Subject: A hand drill to lean on, for yards without power

Dear design office,

We supply boatbuilders, timber-frame carpenters and heritage workshops. Many work where there is no mains, and they ask us for a breast drill: a single-speed, geared, hand-cranked drill that you push with your chest. We expect to sell 1,000 a year. It must leave the works at 90 dollars or less.

It has to drill 6 mm holes in mild steel and 12 mm in hardwood. Allow 1.8 N m at the bit for no more than 60 N on the handle. At a comfortable 80 turns a minute of the handle, the bit should make at least 100. It must also turn backwards to free a stuck bit.

Our customers own brace bits, and the drill must take them. The tang is a square taper, 9.5 mm down to 5 mm over 32 mm, and forged ones can be 0.4 mm under size. The shank in front of it is round, 5 to 7 mm thick. Bits are changed without tools, and must not stay behind when the drill is pulled out of a hole.

A heavy man puts 500 N on it with his chest, often 25 mm off the middle. When a bit snags, the handle sees 100 N. His other hand steadies the drill, in a glove, so leave 30 mm clear between what he holds and the moving crank.

It should be no longer than 330 mm, to fit a tool chest, and weigh no more than 1.6 kg. It will live in damp sheds with an oil can for company, and should look at home among old hand tools.

The maker is a small tool works. It has no gear-generating machine and no money for forging or sintering dies. One fitter puts the drills together at a bench.

Regards,
Purchasing

## Design

**What the hand and chest ask for**

The bit needs 1.8 N m from 60 N, and 100 turns a minute from 80. With an 81 mm crank the hand gives 60 × 0.081 = 4.9 N m. Driven one to one the bit makes only 80 turns. At 2.5 to one it gets 1.9 N m before friction, which leaves too little. I take 1.5 to one: 120 turns a minute and 3.2 N m, which leaves 1.4 N m for friction.

The strength cases are 500 N on the chest plate, 25 mm off centre, and 100 N on the handle. The second puts 8.1 N m into the crank shaft and 5.4 N m into the spindle.

**Where the chest's push goes**

The crank must stand square to the spindle, so the drive is one bevel pair. The frame has to hold two shafts that cross, and still let a fitter reach the wheels.

A closed frame with an arm on each side is the obvious layout. The second arm adds about 160 g and brings the drill to about 1.55 kg, close to the limit. I use a single bow, 12 × 11.5 mm in section, round the crank's side of the gears.

A single bow must not carry the feed. If a collar on the socket pushed on the front boss, 500 N would act 38 mm from the bow's middle. That is 19 N m, or about 70 MPa of bending, and the bow would spring and shift the mesh. So the push runs straight: plate, stem, rear body, then a 15 mm post that reaches forward past the gear's face to the spindle's tail. A 4.5 mm gap between socket and front boss keeps the feed off the bow.

A bronze pad in the bottom of the post's bore takes the thrust. It touches the hardened tail over 35 mm², so 500 N gives 14 MPa, with oil. The iron between this bore and the crank's bore is 2 mm at its thinnest, the tightest spot in the frame.

The post also carries a squared block, where the crank shaft's inner end runs. The hand pushes 116 mm out from the spindle's axis, and the crank boss is only 20.5 mm long. Alone, it would let the gear tilt. With the block 40 mm away, the handle puts about 190 N on a 10 × 14 mm bearing, or 1.4 MPa before tooth load.

The steadying hand holds the body and stem, 98 mm from the bow to the breast plate. A stem 40 mm longer would suit a big glove better, but would break the 330 mm limit.

**Teeth without a gear generator**

The wheels have 24 and 16 teeth of module 2.25. On a bevel the pinion's 16 count as 16 / cos 33.7° = 19, so they are not undercut. The teeth are stubby, 4.05 mm deep, with root rounds of about 1 mm at their small ends, so one 2 mm end mill cuts both wheels. A bought-in generated pair, or dies for sintered wheels, would sit badly with 1,000 a year and 90 dollars.

The gear is a grey iron casting, turned and milled. The pinion is C45 bar, because each of its teeth works 1.5 times as often. Cross pins hold both wheels, so they drive equally in reverse.

Feed holds the spindle on its pad, so the pad's thickness sets the depth of mesh. Pads come from 3.5 to 4.5 mm in steps of 0.1. A step changes backlash by 2 × 0.1 × tan 20° × sin 33.7° = 0.04 mm, against 0.2 mm drawn. This is cheaper than holding every casting and shoulder to a few hundredths.

**Holding a brace bit**

A jawed chuck costs more, and three jaws do not suit a square tang. I cut the tang's own taper into a 22 mm socket on the spindle. A full-size tang seats with its shoulder 7 mm inside the mouth. One that is 0.4 mm small seats 2.8 mm deeper, still within the 42 mm of squared length.

An M6 thumbscrew enters 6 mm from the mouth, 1 mm in front of the shoulder. Its cone wedges a full-size tang home, so the bit cannot stay in the work. When the drill is pulled back, the pinion's long hub meets the front boss through a shim and keeps the spindle in.

**Crank and handle**

In the damp a wooden handle can swell and bind on its pin. Arm and grip are brass, which needs no paint and suits old tools. The hand's pull at the grip's belly twists the arm with 100 N × 62 mm = 6.2 N m. At the narrow end, 8.6 mm wide and 6.5 mm thick, that gives about 75 MPa of shear, equal to 130 MPa in tension; this brass yields at about 170. At 5 mm thick it would pass yield.

The grip turns on a 6.9 mm pin of C10C, a steel soft enough to rivet at both ends. Where the flare starts, 100 N × 51.6 mm gives 160 MPa. The steel yields at about 280 as drawn, or 210 if annealed.

**Making it**

Sand patterns pay at 1,000 a year. The frame is cast in grey iron, parted in the plane of the bow, with 2° of draft and no cores. Each boss and the bore behind it are reamed in line from outside, so the inner bores are smaller: 8 behind 10 mm, 10 behind 12 mm. The breast plate is cast on edge and thins toward its long sides.

The plate sits on a 16 mm spigot. The off-centre lean gives 12.5 N m there, or 46 MPa even across the pin hole and about twice that at the hole's edge. A plain grade of grey iron breaks at about 150. An M10 neck would see over 230 MPa, which grey iron will not stand.

The spindle is C45 bar, turned, with a broached socket, hardened tail and ground journals. The crank shaft is S355 bar with a milled square. The arm is milled from flat brass and the grip turned from brass bar. Three spring pins and the shim are bought. Iron is enamelled, except that the gear is browned with the spindle, pinion and thumbscrew.

**At the fitter's bench**

Arm, grip pin, shaft and grip are riveted into one crank. The gear goes inside the bow, the shaft through it, and the pin through a tooth gap. The thrust pad follows. The spindle is fed through boss and pinion, and the pad is changed until the backlash is right. The shim is then picked for 0.1 to 0.2 mm of end play and the pinion pinned. Breast plate and thumbscrew come last.

**Check against the order**

- Length: met, about 299 mm with the crank at any angle, or 302 mm with the thumbscrew's blade turned lengthwise.
- Mass: met as drawn, about 1.4 kg of the 1.6 allowed. The missing cover and thumb guard must fit into the 0.2 kg left.
- Speed: met, 120 turns a minute.
- Torque: met on paper, 3.2 N m before friction. The 6 and 12 mm holes are to be tested.
- Reverse: met.
- Tangs: met for fit. The screw needs no tool, but the taper leans only 4° a side. As tan 4° = 0.07 is less than the friction of steel on steel, 0.1 or more, a hard push jams it. A hand-worked way to press the bit out must be worked out, and freeing a bit by hand is to be tested. A full-size tang is held by shape. On one 0.4 mm small the screw's point bears only on the shank, so its hold is to be tested.
- 500 N off centre: met at the spigot by the sum above; the whole frame is to be load tested.
- 100 N on the handle: met on paper, with least margin in the grip pin and arm; the riveted joints are to be tested.
- Glove room: met over the body and stem. The arm runs 50 mm from the spindle's axis and the body under it is at most 12.7 mm in radius, which leaves 37 mm. A thumb rest on the bow would come within 6.6 mm of the arm, which could crush a thumb, so the bow has none. That leaves the hand only the round body and stem to hold, while 60 N on the grip rolls the drill with 60 × 0.116 = 7 N m; whether a gloved hand and the chest can steady that is to be tested. The plain bow still lies only 50.1 - 43.5 = 6.6 mm under the passing arm, so a thumb laid on it can be crushed. That risk stays open: the drill needs a guard that keeps a thumb out of this gap, which isn't in the model yet, and whether a gloved hand on the body keeps off the bow is to be tested before release.
- Damp: to be tested. Bearings and crank shaft rely on oil.
- Look: to be tested with customers. Dark enamel, browned steel and polished brass serve it.
- 90 dollars: not costed; that must be done before release, with the cover and thumb guard included. The single gear pair, sand castings, end-milled teeth and plain socket serve it.

Some weak spots are still to be mended. The teeth are open and unhardened, with flank pressure estimated at 590 MPa at full load, so wear needs a trial. They can also nip a finger or draw in a glove, so the mesh must get a cover before release. That need is missed: the model has no cover. Still to be worked out is one that closes the mesh on both sides, since the drill turns both ways, clears the wheels and the bow, and leaves the fitter room for pins, pad and oil. Together with the thumb guard it may weigh about 0.2 kg at most.

design.py (build123d, millimetres) builds the pieces and their assembly, and ends with product, the parts list, where each made piece names the folder of its shop programs. Its other words: bodies: what moves as one, the first standing still; joins: how the copies of a body hold; joints: a tree, each at 0 in the pose drawn; stops: copies that meet at the end of a range; couples: gears, screws, belts and cables; order: each copy with the way it comes from, and how far; show: about six seconds of the product at work; stands: false if it is held, hung or bolted down; set: formed after fitting; yearly: how many are made in a year; spec: the ratings, loads, sizes and flows of such a product.

FILE: design.py
"""Single-speed breast drill: bowed iron frame, open bevel pair, brass crank, thumbscrew socket."""
from math import acos, asin, atan, cos, hypot, pi, radians, sin, tan

from build123d import *


# Spindle and crank shaft cross at the origin of the frame, the gears and both shafts.
# Places along a shaft are distances from that point.

# Fits and standard parts
RUN = 0.04  # clearance of a journal, off the shaft
END_PLAY, FLOAT = 0.15, 0.05  # of each shaft, and the part of it that lies behind the gear
SWELL = 0.04  # a tenon's play until riveting swells it
EDGE, SEAT_EDGE = 0.5, 0.3
JOURNAL_D, CRANK_JOURNAL_D = 10, 12
PIN_D, PIN_L, PLATE_PIN_L, PIN_ANGLE = 3, 16, 24, 45  # spring pins ISO 8752
GEAR_PIN_D, GEAR_PIN_L = 4, 20  # spring pin ISO 8752
SHIM_D, SHIM_T = 16, 0.5  # shim ring DIN 988, picked in steps of 0.1 to set the spindle's end play
OIL_D = 2
POINT, CARBIDE_POINT = tan(radians(31)), tan(radians(20))  # height of a drill's point for each mm of its radius

# Frame
DRAFT = 2
BLEND, BOW_EDGE = 2.5, 1
NOSE_D, NOSE_FROM, NOSE_TO = 22, 56, 78
BOSS_D, BOSS_FROM, BOSS_TO = 20, 29, 49.5
BOW_T, BOW_IN, BOW_OUT = 12, 32, 43.5
BOW_CORNERS = ((-74, BOW_OUT, 33), (-60, BOW_IN, 22), (36.5, BOW_IN, 12), (50, BOW_OUT, 28))  # x, reach, radius
POST_D, POST_END, BLOCK, BLOCK_ROUND = 15, 20, 18, 12.5  # centre post and its squared block
POST_FLAT, FACING_D, FACING_AT = 6.5, 63, (-5, 19)  # a disc cutter faces the block toward the gear
TAIL_BORE_END = 7  # flat bottomed
NOSE_OIL_X = 66
POST_OIL_X, BOSS_OIL_Y = 11.5, 39  # oil holes on the far side and underneath
BODY_D, BODY_FROM, BODY_TAPER_L = 22, 31.5, 8
BULGE = ((55, BODY_D / 2), (62, 12.7), (68.5, 10.3))  # x, radius
BULGE_COVES = (8, 4)
FRONT_BEAD = (BULGE[-1], (72, 11.6), (76, 9.4))
STEM = (FRONT_BEAD[-1], (110, 9.9), (133, 12.1))
WIDE_BEAD = (STEM[-1], (137.5, 13.9), (142, 12.5))
NARROW_BEAD = (WIDE_BEAD[-1], (144.5, 13.4), (147, 11.5))
SHOULDER = 148
SPIGOT_D, SPIGOT_L, SPIGOT_EDGE, PLATE_PIN_Z = 16, 16, 1, 8  # carries the breast plate

# Breast plate
PLATE_L, PLATE_W, PLATE_FULL = 101, 60, 0.68  # an oval, fuller than an ellipse
PLATE_T, PLATE_EDGE, PLATE_Z, PLATE_BOW_R, PLATE_CROWN_R = 6, 1.8, 22.5, 210, 50
HUB_D, HUB_FOOT_D, HUB_EDGE, HUB_BLEND = 26, 30, 1.5, 3
HUB_HOLE_L, HUB_MOUTH = 17.5, 1.2

# Bevel pair, open and without a guard: 1.5 turns of the spindle for one of the crank
MODULE, PRESSURE_ANGLE, GEAR_TEETH, PINION_TEETH = 2.25, 20, 24, 16
ADDENDUM, DEDENDUM, BACKLASH, FACE, ROOT_R = 0.8 * MODULE, MODULE, 0.2, 6, 1.25  # stub teeth
CONE = MODULE * hypot(GEAR_TEETH, PINION_TEETH) / 2
GEAR_D, GEAR_FRONT, GEAR_FLOOR, GEAR_BACK, GEAR_WEB = 57, 16.5, 21, 25, 22
GEAR_RIM, GEAR_WEB_D, GEAR_RING_D, GEAR_RING_R = 3, 35, 33, 0.6
GEAR_HUB_D, GEAR_FOOT_D, GEAR_HUB_END = 18, 19.5, BOSS_FROM - FLOAT
PIN_HUB_D, PIN_FOOT_D, PIN_HUB_END = 20.5, 22, POST_FLAT + 0.5  # the pinned hub, inside the teeth
GEAR_PIN_Z, GEAR_PIN_ANGLE = 12, 3.5 * 360 / GEAR_TEETH  # in line with two tooth gaps, for drill and punch
PINION_D, PINION_FRONT, PINION_FLOOR, PINION_BACK = 39, 23.5, 30, 32
PINION_RIM, PINION_DISH, PINION_DISH_R = 1.5, 0.8, 2
PINION_HUB_D, PINION_HUB_END, PINION_PIN_Z = 16, NOSE_FROM - SHIM_T - END_PLAY, 44

# Spindle
SOCKET_D, SOCKET_FROM, SOCKET_TO, NECK_R = 22, 82.5, 119, 1.5
TANG_BIG, TANG_SMALL, TANG_L = 9.5, 5, 32  # the standard square taper tang of a brace bit
TANG_SINK = 7  # the tang's shoulder seats so deep, and the thumbscrew's point closes in front of it
TANG_SLOPE = (TANG_BIG - TANG_SMALL) / TANG_L
SQUARE_DEPTH, CLEAR_D, CLEAR_DEPTH = 42, 6, 47  # the square runs out in a round hole, deep enough for a tang 1 under size
PAD_D, PAD_T = 7.7, 4  # the feed passes from this pad to the hardened end of the tail
PAD_RANGE, PAD_STEP = 0.5, 0.1  # pads come up to so much thicker and thinner, and one is picked to set the depth of mesh
TAIL_D, TAIL_END, TAIL_FROM, CENTRE_D = 8, TAIL_BORE_END + PAD_T, POST_END + 1.5, 2.4  # the centre hole holds oil

# Thumbscrew
SCREW_D, SCREW_PITCH, SCREW_Z, SCREW_TIP = 6, 1, 113, 3  # M6
SCREW_L, SCREW_NECK_D, SCREW_POINT_D = 8, 4.6, 0.6
SCREW_IN = 1.8  # further travel in an empty socket, until the head seats
WING_W, WING_H, WING_T, WING_Z, WING_FOOT, WING_RUNOUT, WING_ANGLE = 19, 14, 2.6, 16.5, 9, 2, -55

# Crank
CRANK_R, CRANK_ANGLE = 81, -21
EYE_D, EYE_T, ARM_T, SMALL_EYE_D, NOTCH_R = 20, 7, 6.5, 16, 1.6
BLADE = ((7, 4.5), (13, 6.8), (22, 7.3), (48, 5.9), (75, 4.2))  # distance from the shaft, half width
ARM_BACK = BOSS_TO + END_PLAY - FLOAT
ARM_FACE = ARM_BACK + EYE_T
PEEN_W, PEEN_H, PEEN_R = 10.5, 1, 2.5
SQUARE, SHAFT_END = 8, -8  # the shaft's inner end runs in the block

# Grip
GRIP_L, GRIP_COLLAR_D, GRIP_COLLAR_L, GRIP_TIP_D = 73.5, 15, 1.5, 4
GRIP_COVE = ((GRIP_COLLAR_D / 2, GRIP_COLLAR_L), (5.4, 4.5), (4.5, 9.5))  # radius, height
GRIP_BODY = (GRIP_COVE[-1], (4.5, 17), (4.8, 28), (6.6, 49), (7.3, 59), (5.4, 67), (GRIP_TIP_D / 2, 72.5))
GRIP_RINGS, RING_W, RING_DEPTH = (51, 52.5), 0.5, 0.3
GRIP_OIL_Z, GRIP_ANGLE = 66.5, 148
GRIP_PIN_D, GRIP_PIN_L, GRIP_BORE_D, GRIP_BORE_L, GRIP_FLOAT = 6.9, 67, 7, 67.5, 0.1
TENON_D, RIVET_D, RIVET_H, FLANGE_H = 8, 10.5, 1.2, 1.5  # the arm is held between rivet head and flange
FLARE_L, FLARE_MOUTH_D = 7.5, 11.8  # the pin flares to its flange, inside a cone in the grip
STUB_D, STUB_HEAD_D = 2, 3.1  # the pin's end, peened into the grip's tip
TIP_HOLE_D, TIP_SINK_D = 2.2, STUB_HEAD_D + 2 * GRIP_FLOAT

LIE_HEIGHT, LIE_PITCH, LIE_ROLL = 25.5, -2, -9.6

UP = (Align.CENTER, Align.CENTER, Align.MIN)
PLATE_SEAT = Plane.YZ.offset(SHOULDER).location
OIL_HOLES = ((Plane((-NOSE_OIL_X, 0, 0), z_dir=(0, 0, 1)), NOSE_D), (Plane((-POST_OIL_X, 0, 0), z_dir=(0, 1, 0)), POST_D),
             (Plane((0, -BOSS_OIL_Y, 0), z_dir=(0, 0, -1)), BOSS_D))  # from a bearing's axis outward, and its outside diameter


def drilled(d, depth):
    """A blind hole with its drill point, from z = 0 upward."""
    with BuildPart(mode=Mode.PRIVATE) as hole:
        with BuildSketch(Plane.XZ):
            Polygon((0, 0), (d / 2, 0), (d / 2, depth), (0, depth + d / 2 * POINT), align=None)
        revolve()
    return hole.part


def reamed(d, depth, slope):
    """A bore with a lead-in, from z = 0 upward."""
    with BuildPart(mode=Mode.PRIVATE) as bore:
        with BuildSketch(Plane.XZ):
            Polygon((0, 0), (d / 2 + EDGE, 0), (d / 2, EDGE * slope), (d / 2, depth), (0, depth), align=None)
        revolve()
    return bore.part


def across(z, angle=PIN_ANGLE):
    """A place on a shaft's axis whose own Z points across the shaft."""
    return Pos(0, 0, z) * Rot(0, 0, angle) * Rot(0, 90, 0)


def make_bow():
    """The bow, with draft to both sides of the parting plane."""
    with BuildPart(mode=Mode.PRIVATE) as bow:
        for z in (0, BOW_T / 2):
            lean, bends = z * tan(radians(DRAFT)), []
            for x, reach, radius in BOW_CORNERS:
                grow = lean if reach == BOW_IN else -lean
                bends.append((x + (grow if x > 0 else -grow), reach + grow, radius + grow))
            with BuildSketch(Plane.XY.offset(z)) as plan:
                corners = [(x, -reach) for x, reach, _ in bends]
                ends = [(x, 0) for x, _ in corners]
                Polygon(ends[0], corners[0], corners[3], ends[3], ends[2], corners[2], corners[1], ends[1], align=None)
                for x, reach, radius in bends:
                    fillet(plan.vertices().sort_by_distance((x, -reach))[0], radius)
        loft(ruled=True)
        sides = bow.faces().filter_by(lambda f: abs(f.normal_at().Z) < 0.1 and f.center().Y < -2)
        fillet(sides.edges().filter_by(lambda e: e.bounding_box().min.Z > 1), BOW_EDGE)
        mirror(about=Plane.XY)
    return bow.part


def make_frame_casting():
    """Front boss, post, body and stem on one axis, with the bow and the crank boss."""
    with BuildPart(mode=Mode.PRIVATE) as casting:
        with BuildSketch() as profile:
            with BuildLine():
                Polyline(NARROW_BEAD[-1], (SHOULDER, NARROW_BEAD[-1][1]), (SHOULDER, 0), (-POST_END, 0), (-POST_END, POST_D / 2),
                         (BODY_FROM - BODY_TAPER_L, POST_D / 2), (BODY_FROM, BODY_D / 2), BULGE[0])
                for arc in (BULGE, FRONT_BEAD, STEM, WIDE_BEAD, NARROW_BEAD):
                    ThreePointArc(*arc)
            make_face()
            for corner, radius in zip((BULGE[0], BULGE[-1]), BULGE_COVES):
                fillet(profile.vertices().sort_by_distance(corner)[0], radius)
            with Locations((-NOSE_TO, 0)):
                Rectangle(NOSE_TO - NOSE_FROM, NOSE_D / 2, align=Align.MIN)
        revolve(axis=Axis.X)
        with Locations(Plane.XZ.offset(BOSS_FROM)):
            Cylinder(BOSS_D / 2, BOSS_TO - BOSS_FROM, align=UP)
        rounds, bow = casting.part, make_bow()
        add(bow)
        joints = new_edges(rounds, bow, combined=casting.part)
        for span in ((BODY_FROM, SHOULDER), (-BOSS_D, BOSS_D), (-NOSE_TO, -NOSE_FROM)):
            fillet(joints.filter_by_position(Axis.X, *span), BLEND)
        with BuildPart():
            with BuildSketch():
                Rectangle(2 * BLOCK_ROUND, BLOCK)
            extrude(amount=BLOCK / 2, both=True, taper=DRAFT)
            Sphere(BLOCK_ROUND, rotation=(0, 90, 0), mode=Mode.INTERSECT)
    return casting.part


def make_frame():
    with BuildPart() as frame:
        add(make_frame_casting())
        with BuildSketch():
            with BuildLine():
                end, r = SHOULDER + SPIGOT_L, (SPIGOT_D - RUN) / 2
                root = RadiusArc((SHOULDER + SPIGOT_EDGE, r), (SHOULDER, r + SPIGOT_EDGE), SPIGOT_EDGE)
                Polyline(root @ 1, (SHOULDER, 0), (end, 0), (end, r - SPIGOT_EDGE), (end - SPIGOT_EDGE, r), root @ 0)
            make_face()
        revolve(axis=Axis.X)
        with Locations(PLATE_SEAT * across(PLATE_PIN_Z)):
            Cylinder(PIN_D / 2, SPIGOT_D, mode=Mode.SUBTRACT)
        with BuildSketch(Plane.XZ.offset(POST_FLAT)):
            with Locations(FACING_AT):
                Circle(FACING_D / 2)
        extrude(amount=BLOCK / 2 - POST_FLAT, mode=Mode.SUBTRACT)
        for mouth, *bore in ((Plane.YZ.offset(-NOSE_TO), JOURNAL_D, NOSE_TO - NOSE_FROM, POINT),
                             (Plane.YZ.offset(-POST_END), TAIL_D, POST_END - TAIL_BORE_END, CARBIDE_POINT),
                             (Plane.ZX.offset(-BOSS_TO), CRANK_JOURNAL_D, BOSS_TO - BOSS_FROM, POINT),
                             (Plane.ZX.offset(-POST_FLAT), JOURNAL_D, BLOCK, CARBIDE_POINT)):
            with Locations(mouth):
                add(reamed(*bore), mode=Mode.SUBTRACT)
        for plane, d in OIL_HOLES:
            with Locations(plane):
                Cylinder(OIL_D / 2, d, align=UP, mode=Mode.SUBTRACT)
    return frame.part


def make_plate_casting():
    """The oval is bowed to the chest, and thins toward its long edges to leave the sand."""
    with BuildPart(mode=Mode.PRIVATE) as casting:
        with BuildSketch(Plane.YZ) as lens:
            with Locations((0, PLATE_Z)):
                Trapezoid(PLATE_T, PLATE_W, 90 - DRAFT, rotation=90, align=(Align.CENTER, Align.MIN))
            mirror(about=Plane.YZ)
            fillet(lens.vertices().group_by(Axis.X)[1], PLATE_CROWN_R)
        revolve(axis=Axis((0, 0, PLATE_Z + PLATE_BOW_R), (0, 1, 0)))
        with BuildSketch():
            with BuildLine():
                a, b = PLATE_L / 2, PLATE_W / 2
                Bezier((a, 0), (a, PLATE_FULL * b), (PLATE_FULL * a, b), (0, b))
                mirror(about=Plane.YZ)
                mirror(about=Plane.XZ)
            make_face()
        extrude(amount=2 * PLATE_Z, mode=Mode.INTERSECT)
        rim = casting.faces().filter_by(GeomType.EXTRUSION).edges()
        fillet(rim.filter_by(GeomType.LINE, reverse=True), PLATE_EDGE)
        Cone(HUB_D / 2, HUB_FOOT_D / 2, PLATE_Z, align=UP)
        fillet(casting.edges(Select.NEW), HUB_BLEND)
        fillet(casting.edges().sort_by(Axis.Z)[0], HUB_EDGE)
    return casting.part


def make_breast_plate():
    with BuildPart() as plate:
        add(make_plate_casting())
        add(drilled(SPIGOT_D, HUB_HOLE_L), mode=Mode.SUBTRACT)
        chamfer(plate.edges(Select.LAST).sort_by(Axis.Z)[0], HUB_MOUTH)
        with Locations(across(PLATE_PIN_Z)):
            Cylinder(PIN_D / 2, HUB_FOOT_D, mode=Mode.SUBTRACT)
    return plate.part


def cone_angles(teeth):
    """Root, pitch and tip cone of a bevel wheel."""
    pitch = asin(MODULE * teeth / 2 / CONE)
    return pitch - atan(DEDENDUM / CONE), pitch, pitch + atan(ADDENDUM / CONE)


def tooth_gap(teeth, z):
    """The gap between two spherical involute flanks, cut square to the axis at z."""
    root, pitch, tip = cone_angles(teeth)
    base = asin(sin(pitch) * cos(radians(PRESSURE_ANGLE)))

    def involute(cone):
        return acos(cos(cone) / cos(base)) / sin(base) - acos(tan(base) / tan(cone)) if cone > base else 0

    flank = []
    for i in range(9):
        cone = root + (tip - root) * i / 7
        half = (pi + BACKLASH / MODULE) / 2 / teeth + involute(cone) - involute(pitch)
        flank.append((z * tan(cone) * cos(half), z * tan(cone) * sin(half)))
    with BuildSketch(Plane.XY.offset(z), mode=Mode.PRIVATE) as gap:
        with BuildLine():
            sides = [Spline(*[(x, side * y) for x, y in flank]) for side in (1, -1)]
            for end in (0, 1):
                Line(sides[0] @ end, sides[1] @ end)
        make_face()
        fillet(gap.vertices().sort_by(Axis.X)[:2], ROOT_R * z / (CONE * cos(root)))
    return gap.sketch.face()


def tooth_gaps(teeth, floor):
    """All gaps: each tapers to the cones' apex, and ends on the disc that backs the teeth."""
    with BuildPart(mode=Mode.PRIVATE) as gap:
        loft([tooth_gap(teeth, z) for z in (floor / 2, floor)], ruled=True)
    return [Rot(0, 0, (i + 0.5) * 360 / teeth) * gap.part for i in range(teeth)]


def bevel_front(teeth, d, front):
    """A wheel's outline from its front face, over the toe and the tips, to its rim."""
    _, pitch, tip = cone_angles(teeth)
    toe = (CONE - FACE) / cos(tip - pitch)
    r, z = toe * sin(tip), toe * cos(tip)
    return [(r - (front - z) / tan(pitch), front), (r, z), (d / 2, d / 2 / tan(tip))]


def make_gear_blank():
    with BuildPart(mode=Mode.PRIVATE) as blank:
        with BuildSketch(Plane.XZ) as profile:
            with BuildLine():
                rim, web = (GEAR_D / 2 - GEAR_RIM, GEAR_BACK), (GEAR_WEB_D / 2, GEAR_WEB)
                feet, front = [(GEAR_FOOT_D / 2, GEAR_WEB), (PIN_FOOT_D / 2, GEAR_FRONT)], bevel_front(GEAR_TEETH, GEAR_D, GEAR_FRONT)
                Polyline(web, feet[0], (GEAR_HUB_D / 2, GEAR_HUB_END), (JOURNAL_D / 2, GEAR_HUB_END), (JOURNAL_D / 2, PIN_HUB_END),
                         (PIN_HUB_D / 2, PIN_HUB_END), feet[1], *front, (GEAR_D / 2, GEAR_BACK), rim)
                TangentArc(web, rim, tangent=(1, 0))
            make_face()
            fillet([profile.vertices().sort_by_distance(p)[0] for p in (*feet, front[0])], BLEND)
            chamfer(profile.vertices().sort_by_distance((GEAR_D / 2, GEAR_BACK))[0], EDGE)
            chamfer(profile.vertices().sort_by_distance((JOURNAL_D / 2, GEAR_HUB_END))[0], SEAT_EDGE)
            with Locations((GEAR_RING_D / 2, GEAR_WEB)):
                Circle(GEAR_RING_R)
        revolve()
    return blank.part


def make_gear():
    with BuildPart() as gear:
        add(make_gear_blank())
        add(tooth_gaps(GEAR_TEETH, GEAR_FLOOR), mode=Mode.SUBTRACT)
        with Locations(across(GEAR_PIN_Z, GEAR_PIN_ANGLE)):
            Cylinder(GEAR_PIN_D / 2, GEAR_WEB_D, mode=Mode.SUBTRACT)
    return gear.part


def make_pinion_blank():
    with BuildPart(mode=Mode.PRIVATE) as blank:
        with BuildSketch(Plane.XZ) as profile:
            Polygon((JOURNAL_D / 2, PINION_FRONT), *bevel_front(PINION_TEETH, PINION_D, PINION_FRONT), (PINION_D / 2, PINION_BACK),
                    (PINION_HUB_D / 2, PINION_BACK), (PINION_HUB_D / 2, PINION_HUB_END), (JOURNAL_D / 2, PINION_HUB_END), align=None)
            chamfer(profile.vertices().group_by(Axis.Y)[-1], SEAT_EDGE)
            fillet(profile.vertices().sort_by_distance((PINION_HUB_D / 2, PINION_BACK))[0], PINION_DISH_R - PINION_DISH)
        revolve()
    return blank.part


def make_pinion():
    with BuildPart() as pinion:
        add(make_pinion_blank())
        with BuildSketch(Plane.XZ):
            with Locations((PINION_HUB_D / 2, PINION_BACK - PINION_DISH)):
                RectangleRounded((PINION_D - PINION_HUB_D) / 2 - PINION_RIM, 3 * PINION_DISH_R, PINION_DISH_R, align=Align.MIN)
        revolve(mode=Mode.SUBTRACT)
        add(tooth_gaps(PINION_TEETH, PINION_FLOOR), mode=Mode.SUBTRACT)
        with Locations(across(PINION_PIN_Z)):
            Cylinder(PIN_D / 2, PINION_HUB_D, mode=Mode.SUBTRACT)
    return pinion.part


def make_spindle_blank(stock=0):
    """The spindle as turned, with grinding stock on its journals and on the tail's end."""
    tail, journal, end = (TAIL_D - RUN) / 2 + stock, (JOURNAL_D - RUN) / 2 + stock, TAIL_END - stock
    with BuildPart(mode=Mode.PRIVATE) as blank:
        with BuildSketch(Plane.XZ) as profile:
            edges = [(tail, end), (journal, TAIL_FROM), (SOCKET_D / 2, SOCKET_FROM), (SOCKET_D / 2, SOCKET_TO)]
            roots = [(tail, TAIL_FROM), (journal, SOCKET_FROM)]
            Polygon((0, TAIL_END + CENTRE_D / 2), (CENTRE_D / 2 + stock, end), edges[0], roots[0], edges[1], roots[1], *edges[2:],
                    (0, SOCKET_TO), align=None)
            for corners, size in ((edges[:2], SEAT_EDGE + stock), (edges[2:], EDGE)):
                chamfer([profile.vertices().sort_by_distance(p)[0] for p in corners], size)
            for root, radius in zip(roots, (EDGE, NECK_R)):
                fillet(profile.vertices().sort_by_distance(root)[0], radius)
        revolve()
    return blank.part


def socket_side(depth):
    """The side of the square taper, so far behind the socket's mouth."""
    return TANG_BIG - TANG_SLOPE * (depth - TANG_SINK)


def make_spindle():
    with BuildPart() as spindle:
        add(make_spindle_blank())
        for depth in (0, SQUARE_DEPTH):
            with BuildSketch(Plane.XY.offset(SOCKET_TO - depth)):
                RectangleRounded(socket_side(depth), socket_side(depth), EDGE)
        loft(mode=Mode.SUBTRACT)
        with Locations(Plane.YX.offset(-SOCKET_TO)):
            add(drilled(CLEAR_D, CLEAR_DEPTH), mode=Mode.SUBTRACT)
        with Locations(across(SCREW_Z, 0)):
            Cylinder(SCREW_D / 2, SOCKET_D, align=UP, mode=Mode.SUBTRACT)
        with Locations(across(PINION_PIN_Z)):
            Cylinder(PIN_D / 2, JOURNAL_D, mode=Mode.SUBTRACT)
    return spindle.part


def make_thumbscrew_blank():
    """The thumbscrew as turned, its head still round."""
    with BuildPart(mode=Mode.PRIVATE) as blank:
        with BuildSketch(Plane.XZ):
            with Locations((0, WING_Z)):
                Ellipse(WING_W / 2, WING_H / 2)
            split(bisect_by=Plane.YZ)
            r, neck, point = SCREW_D / 2, SCREW_NECK_D / 2, SCREW_POINT_D / 2
            Polygon((0, 0), (point, 0), (r, r - point), (r, SCREW_L), (neck, SCREW_L), (neck, WING_Z), (0, WING_Z), align=None)
        revolve()
    return blank.part


def make_thumbscrew():
    with BuildPart() as screw:
        add(make_thumbscrew_blank())
        with BuildSketch(Plane.YZ):
            with Locations((WING_T / 2, WING_FOOT)):
                RectangleRounded(WING_W, 2 * WING_H, WING_RUNOUT, align=Align.MIN)
            mirror(about=Plane.YZ)
        extrude(amount=WING_W, both=True, mode=Mode.SUBTRACT)
    return screw.part

def make_shaft_blank(end=ARM_FACE, square=SQUARE):
    """The crank shaft before its square end is peened: inner journal and the gear's seat in one, outer journal and square."""
    seat, journal = (JOURNAL_D - RUN) / 2, (CRANK_JOURNAL_D - RUN) / 2
    with BuildPart(mode=Mode.PRIVATE) as shaft:
        with BuildSketch(Plane.XZ) as profile:
            edges = [(seat, SHAFT_END), (journal, GEAR_HUB_END)]
            Polygon((0, SHAFT_END), edges[0], (seat, GEAR_HUB_END), edges[1], (journal, ARM_BACK), (0, ARM_BACK), align=None)
            chamfer([profile.vertices().sort_by_distance(p)[0] for p in edges], SEAT_EDGE)
        revolve()
        with Locations((0, 0, ARM_BACK)):
            Box(square, square, end - ARM_BACK, align=UP)
        with Locations(across(GEAR_PIN_Z, GEAR_PIN_ANGLE)):
            Cylinder(GEAR_PIN_D / 2, JOURNAL_D, mode=Mode.SUBTRACT)
    return shaft.part


def make_crank_shaft():
    with BuildPart() as shaft:
        add(make_shaft_blank())
        with BuildSketch(Plane.XY.offset(ARM_FACE)):
            RectangleRounded(PEEN_W, PEEN_W, PEEN_R)
        extrude(amount=PEEN_H)
        fillet(shaft.edges().group_by(Axis.Z)[-1], 0.9 * PEEN_H)
    return shaft.part


def arm_outline():
    """A leaf-shaped blade between two round eyes."""
    with BuildSketch(mode=Mode.PRIVATE) as outline:
        with BuildLine():
            sides = [Spline(*[(x, side * y) for x, y in BLADE]) for side in (1, -1)]
            for end in (0, 1):
                Line(sides[0] @ end, sides[1] @ end)
        make_face()
        Circle(EYE_D / 2)
        with Locations((CRANK_R, 0)):
            Circle(SMALL_EYE_D / 2)
        fillet(outline.vertices().filter_by(lambda v: abs(v.Y) > 1), NOTCH_R)
    return outline.sketch


def make_crank_arm():
    with BuildPart() as arm:
        extrude(arm_outline(), amount=ARM_T, dir=(0, 0, -1))
        with Locations((0, 0, -EYE_T)):
            Cylinder(EYE_D / 2, EYE_T, align=UP)
        with BuildSketch():
            Rectangle(SQUARE, SQUARE)
            with Locations((CRANK_R, 0)):
                Circle(TENON_D / 2)
        extrude(amount=-EYE_T, mode=Mode.SUBTRACT)
    return arm.part


def make_grip_pin_blank(tail=0, tenon=TENON_D, stub_tail=0):
    """The grip pin before its two ends are set; z = 0 is the back of its flange."""
    r, stub, bottom, top = GRIP_PIN_D / 2, STUB_D / 2, -ARM_T - tail, GRIP_FLOAT + GRIP_L + stub_tail
    with BuildPart(mode=Mode.PRIVATE) as pin:
        with BuildSketch(Plane.XZ):
            with BuildLine():
                flare = TangentArc((r, FLARE_L), (RIVET_D / 2, FLANGE_H), tangent=(0, -1))
                Polyline(flare @ 1, (RIVET_D / 2, 0), (tenon / 2, 0), (tenon / 2, bottom), (0, bottom), (0, top), (stub, top),
                         (stub, GRIP_PIN_L + (r - stub) * POINT), (r, GRIP_PIN_L), flare @ 0)
            make_face()
        revolve()
    return pin.part


def make_grip_pin():
    with BuildPart() as pin:
        add(make_grip_pin_blank())
        with Locations((0, 0, -ARM_T - RIVET_H)):
            Cylinder(RIVET_D / 2, RIVET_H, align=UP)
        fillet(pin.edges().sort_by(Axis.Z)[0], 0.9 * RIVET_H)
        with Locations(Plane.YX.offset(-GRIP_FLOAT - GRIP_L)):
            Cone(STUB_HEAD_D / 2, 0, STUB_HEAD_D / 2, align=UP)
    return pin.part


def make_grip_blank():
    """The grip's outside."""
    with BuildPart(mode=Mode.PRIVATE) as grip:
        with BuildSketch(Plane.XZ):
            with BuildLine():
                Polyline(GRIP_BODY[-1], (GRIP_TIP_D / 2, GRIP_L), (0, GRIP_L), (0, 0), (GRIP_COLLAR_D / 2, 0), GRIP_COVE[0])
                ThreePointArc(*GRIP_COVE)
                Spline(*GRIP_BODY)
            make_face()
        revolve()
    return grip.part


def ring_radius(z):
    """The bottom of the cut ring at z."""
    return section(make_grip_blank(), Plane.XY.offset(z), mode=Mode.PRIVATE).bounding_box().max.X - RING_DEPTH


def make_grip():
    rings = [(ring_radius(z), z) for z in GRIP_RINGS]
    with BuildPart() as grip:
        add(make_grip_blank())
        with BuildSketch(Plane.XZ):
            with Locations(*rings):
                Rectangle(2, RING_W, align=(Align.MIN, Align.CENTER))
        revolve(mode=Mode.SUBTRACT)
        add(drilled(GRIP_BORE_D, GRIP_BORE_L), mode=Mode.SUBTRACT)
        Cone(FLARE_MOUTH_D / 2, GRIP_BORE_D / 2, FLARE_L, align=UP, mode=Mode.SUBTRACT)
        with Locations((0, 0, GRIP_L)):
            CounterSinkHole(TIP_HOLE_D / 2, TIP_SINK_D / 2, counter_sink_angle=90)
        with Locations(across(GRIP_OIL_Z, 0)):
            Cylinder(OIL_D / 2, GRIP_COLLAR_D, align=UP, mode=Mode.SUBTRACT)
    return grip.part


def make_spring_pin(d, length):
    """ISO 8752 as it sits in its hole; free, it is 0.3 to 0.5 larger."""
    wall, slot = 0.2 * d, 0.12 * d
    with BuildPart() as pin:
        Cylinder(d / 2, length)
        chamfer(pin.edges().filter_by(GeomType.CIRCLE), wall, wall / 2)
        Cylinder(d / 2 - wall, length, mode=Mode.SUBTRACT)
        with Locations((0, -d / 2)):
            Box(slot, d, length, mode=Mode.SUBTRACT)
    return pin.part


def make_thrust_pad():
    with BuildPart() as pad:
        Cylinder(PAD_D / 2, PAD_T, align=UP)
        chamfer(pad.edges().filter_by(GeomType.CIRCLE), SEAT_EDGE)
    return pad.part


def make_shim():
    with BuildPart() as shim:
        Cylinder(SHIM_D / 2, SHIM_T, align=UP)
        Hole(JOURNAL_D / 2)
    return shim.part


# Places. A tooth of the pinion stands in a gap of the gear when the crank is at MESH_ANGLE.
RATIO = -GEAR_TEETH / PINION_TEETH
MESH_ANGLE = -1.5 * 360 / GEAR_TEETH
frame_at = Pos(0, 0, LIE_HEIGHT) * Rot(0, LIE_PITCH, 0) * Rot(LIE_ROLL, 0, 0)
plate_at = frame_at * PLATE_SEAT
spindle_at = frame_at * Plane.ZY.location * Rot(0, 0, RATIO * (CRANK_ANGLE - MESH_ANGLE))
screw_at = spindle_at * across(SCREW_Z, 0) * Pos(0, 0, SCREW_TIP) * Rot(0, 0, WING_ANGLE)
crank_at = frame_at * Plane.XZ.location * Rot(0, 0, CRANK_ANGLE)
grip_pin_at = crank_at * Pos(CRANK_R, 0, ARM_FACE)
grip_at = grip_pin_at * Pos(0, 0, GRIP_FLOAT) * Rot(0, 0, GRIP_ANGLE)
gear_pin_at = crank_at * across(GEAR_PIN_Z, GEAR_PIN_ANGLE)
pinion_pin_at = spindle_at * across(PINION_PIN_Z)
plate_pin_at = plate_at * across(PLATE_PIN_Z)

if __name__ == "__main__":
    assembly = Compound(children=[
        frame_at * make_frame(),  # Frame-1
        plate_at * make_breast_plate(),  # Breast plate-1
        plate_pin_at * make_spring_pin(PIN_D, PLATE_PIN_L),  # Plate pin-1
        spindle_at * Pos(0, 0, TAIL_BORE_END) * make_thrust_pad(),  # Thrust pad-1
        spindle_at * make_spindle(),  # Spindle-1
        spindle_at * make_pinion(),  # Pinion-1
        spindle_at * Pos(0, 0, PINION_HUB_END) * make_shim(),  # Shim-1
        pinion_pin_at * make_spring_pin(PIN_D, PIN_L),  # Cross pin-1
        screw_at * make_thumbscrew(),  # Thumbscrew-1
        crank_at * make_gear(),  # Gear-1
        gear_pin_at * make_spring_pin(GEAR_PIN_D, GEAR_PIN_L),  # Gear pin-1
        crank_at * make_crank_shaft(),  # Crank shaft-1
        crank_at * Pos(0, 0, ARM_FACE) * make_crank_arm(),  # Crank arm-1
        grip_pin_at * make_grip_pin(),  # Grip pin-1
        grip_at * make_grip(),  # Grip-1
    ])


def way(place, sign=1):
    """The Z direction of a place."""
    return list(Plane(place).z_dir * sign)


def joint(name, kind, on, place, **more):
    return {"name": name, "type": kind, "on": on, "moves": name, "at": list(place.position), "axis": way(place), **more}


def thread(male, start, end):
    return [{"male": male, "d": SCREW_D, "pitch": SCREW_PITCH, "from": start, "to": end}]


def spring_pin(d, length, kilonewtons, grams):
    return {"bought": f"slotted spring pin ISO 8752 {d} x {length}, heavy duty, {kilonewtons} kN", "material": "spring steel",
            "finish": "oiled spring steel", "grams": grams, "flexible": True}


SCREW_RANGE = [360 * travel / SCREW_PITCH for travel in (-SCREW_IN, SOCKET_D / 2 - SCREW_TIP)]

product = {
    "name": "Breast drill",
    "yearly": 1000,
    "pieces": {
        "Frame": {"folder": "frame", "material": "cast iron", "finish": "#26221f paint"},
        "Breast plate": {"folder": "breast_plate", "material": "cast iron", "finish": "#26221f paint"},
        "Spindle": {"folder": "spindle", "material": "steel C45", "finish": "#7d6555 steel",
                    "threads": thread(False, [SCREW_TIP, 0, SCREW_Z], [SOCKET_D / 2, 0, SCREW_Z])},
        "Thumbscrew": {"folder": "thumbscrew", "material": "steel C45", "finish": "#5c4a3c steel",
                       "threads": thread(True, [0, 0, 0], [0, 0, SCREW_L])},
        "Pinion": {"folder": "pinion", "material": "steel C45", "finish": "#4d433a steel"},
        "Gear": {"folder": "gear", "material": "cast iron", "finish": "#4d433a iron"},
        "Crank shaft": {"folder": "crank_shaft", "material": "structural steel S355", "finish": "steel", "set": True},
        "Crank arm": {"folder": "crank_arm", "material": "brass C360", "finish": "brass"},
        "Grip pin": {"folder": "grip_pin", "material": "cold-heading steel C10C", "finish": "steel", "set": True},
        "Grip": {"folder": "grip", "material": "brass C360", "finish": "brass"},
        "Thrust pad": {"folder": "thrust_pad", "material": "phosphor bronze", "finish": "bronze"},
        "Cross pin": spring_pin(PIN_D, PIN_L, 6.32, 0.5),
        "Plate pin": spring_pin(PIN_D, PLATE_PIN_L, 6.32, 0.8),
        "Gear pin": spring_pin(GEAR_PIN_D, GEAR_PIN_L, 11.24, 1.2),
        "Shim": {"bought": f"shim ring {JOURNAL_D} x {SHIM_D} x {SHIM_T}, steel, DIN 988", "material": "steel strip, cold rolled",
                 "finish": "steel", "grams": 0.5},
    },
    "bodies": {
        "frame": ["Frame-1", "Breast plate-1", "Plate pin-1", "Thrust pad-1"],
        "crank": ["Crank shaft-1", "Crank arm-1", "Grip pin-1", "Gear-1", "Gear pin-1"],
        "grip": ["Grip-1"],
        "spindle": ["Spindle-1", "Pinion-1", "Shim-1", "Cross pin-1"],
        "thumbscrew": ["Thumbscrew-1"],
    },
    "joins": [
        ["Crank shaft-1", "Crank arm-1", "stake"],
        ["Grip pin-1", "Crank arm-1", "stake"],
        ["Cross pin-1", "Pinion-1", "press"],
        ["Cross pin-1", "Spindle-1", "press"],
        ["Gear pin-1", "Gear-1", "press"],
        ["Gear pin-1", "Crank shaft-1", "press"],
        ["Plate pin-1", "Breast plate-1", "press"],
        ["Plate pin-1", "Frame-1", "press"],
    ],
    "joints": [
        joint("crank", "hinge", "frame", crank_at, holds_by="hand", lifted=True),
        joint("grip", "hinge", "crank", grip_at),
        joint("spindle", "hinge", "frame", spindle_at),
        joint("thumbscrew", "screw", "spindle", screw_at, pitch=SCREW_PITCH, range=SCREW_RANGE, comes_out=True),
    ],
    "stops": [{"joint": "thumbscrew", "at": SCREW_RANGE[0], "between": ["Thumbscrew-1", "Spindle-1"]}],
    "couples": [{"follows": "spindle", "drive": "crank", "ratio": RATIO, "between": ["Pinion-1", "Gear-1"]}],
    # Each pin hole is jig drilled from its piece's thrust face or shoulder. With a slip pin in the pinion and the spindle pushed home,
    # the pad is picked for a backlash of 0.12 to 0.18 at the tightest tooth. The shim is picked last, to suit the gap behind the pinion.
    # Bores and pad are oiled as they go together, and the grip pin's end is peened with a feeler under the grip's collar.
    "order": [
        {"group": "crank", "steps": [
            {"put": ["Crank arm-1"]},
            {"put": ["Grip pin-1"], "from": way(crank_at), "travel": 15},
            {"put": ["Crank shaft-1"], "from": way(crank_at, -1), "travel": 15},
            {"put": ["Grip-1"], "from": way(crank_at), "travel": GRIP_L},
        ]},
        {"put": ["Frame-1"]},
        {"put": ["Gear-1"], "from": way(frame_at), "travel": 45},
        {"put": ["@crank"], "from": way(crank_at), "travel": 65},
        {"put": ["Gear pin-1"], "from": way(gear_pin_at), "travel": 45},
        {"put": ["Thrust pad-1"], "from": way(spindle_at), "travel": NOSE_TO},
        {"put": ["Pinion-1"], "from": way(crank_at, -1), "travel": 45},
        {"put": ["Shim-1"], "from": way(crank_at, -1), "travel": 25},
        {"put": ["Spindle-1"], "from": way(spindle_at), "travel": 75},
        {"put": ["Cross pin-1"], "from": way(pinion_pin_at), "travel": 25},
        {"put": ["Breast plate-1"], "from": way(plate_at), "travel": 20},
        {"put": ["Plate pin-1"], "from": way(plate_pin_at), "travel": 35},
        {"put": ["Thumbscrew-1"], "from": way(screw_at), "travel": 12},
    ],
    "show": [
        {"move": {"thumbscrew": 1080}, "seconds": 1},
        {"move": {"thumbscrew": 0}, "seconds": 1},
        {"move": {"crank": -1440, "grip": 1440}, "seconds": 4.5, "steady": True},
    ],
    "stands": False,
    "spec": {
        "size": [300, None, None],
        "grams": 1400,
        "work": [{"drive": "crank", "by": "arm", "out": "spindle", "travel": 540, "newtons": 1800}],
        "loads": [{"on": "Breast plate-1", "newtons": 500, "way": way(plate_at, -1)},
                  {"on": "Breast plate-1", "newtons": 500, "way": way(plate_at, -1),  # leant on off centre
                   "at": list((plate_at * Pos(PLATE_L / 4, 0, PLATE_Z + PLATE_T)).position)},
                  {"joint": "crank", "newtons": 100},
                  {"on": "Grip-1", "newtons": 100, "way": list(Plane(crank_at).x_dir)},
                  {"on": "Grip-1", "newtons": 100, "way": list(Plane(crank_at).y_dir),  # cranking on the belly, which twists the arm
                   "at": list((grip_at * Pos(0, 0, max(GRIP_BODY)[1])).position)}],
    },
}
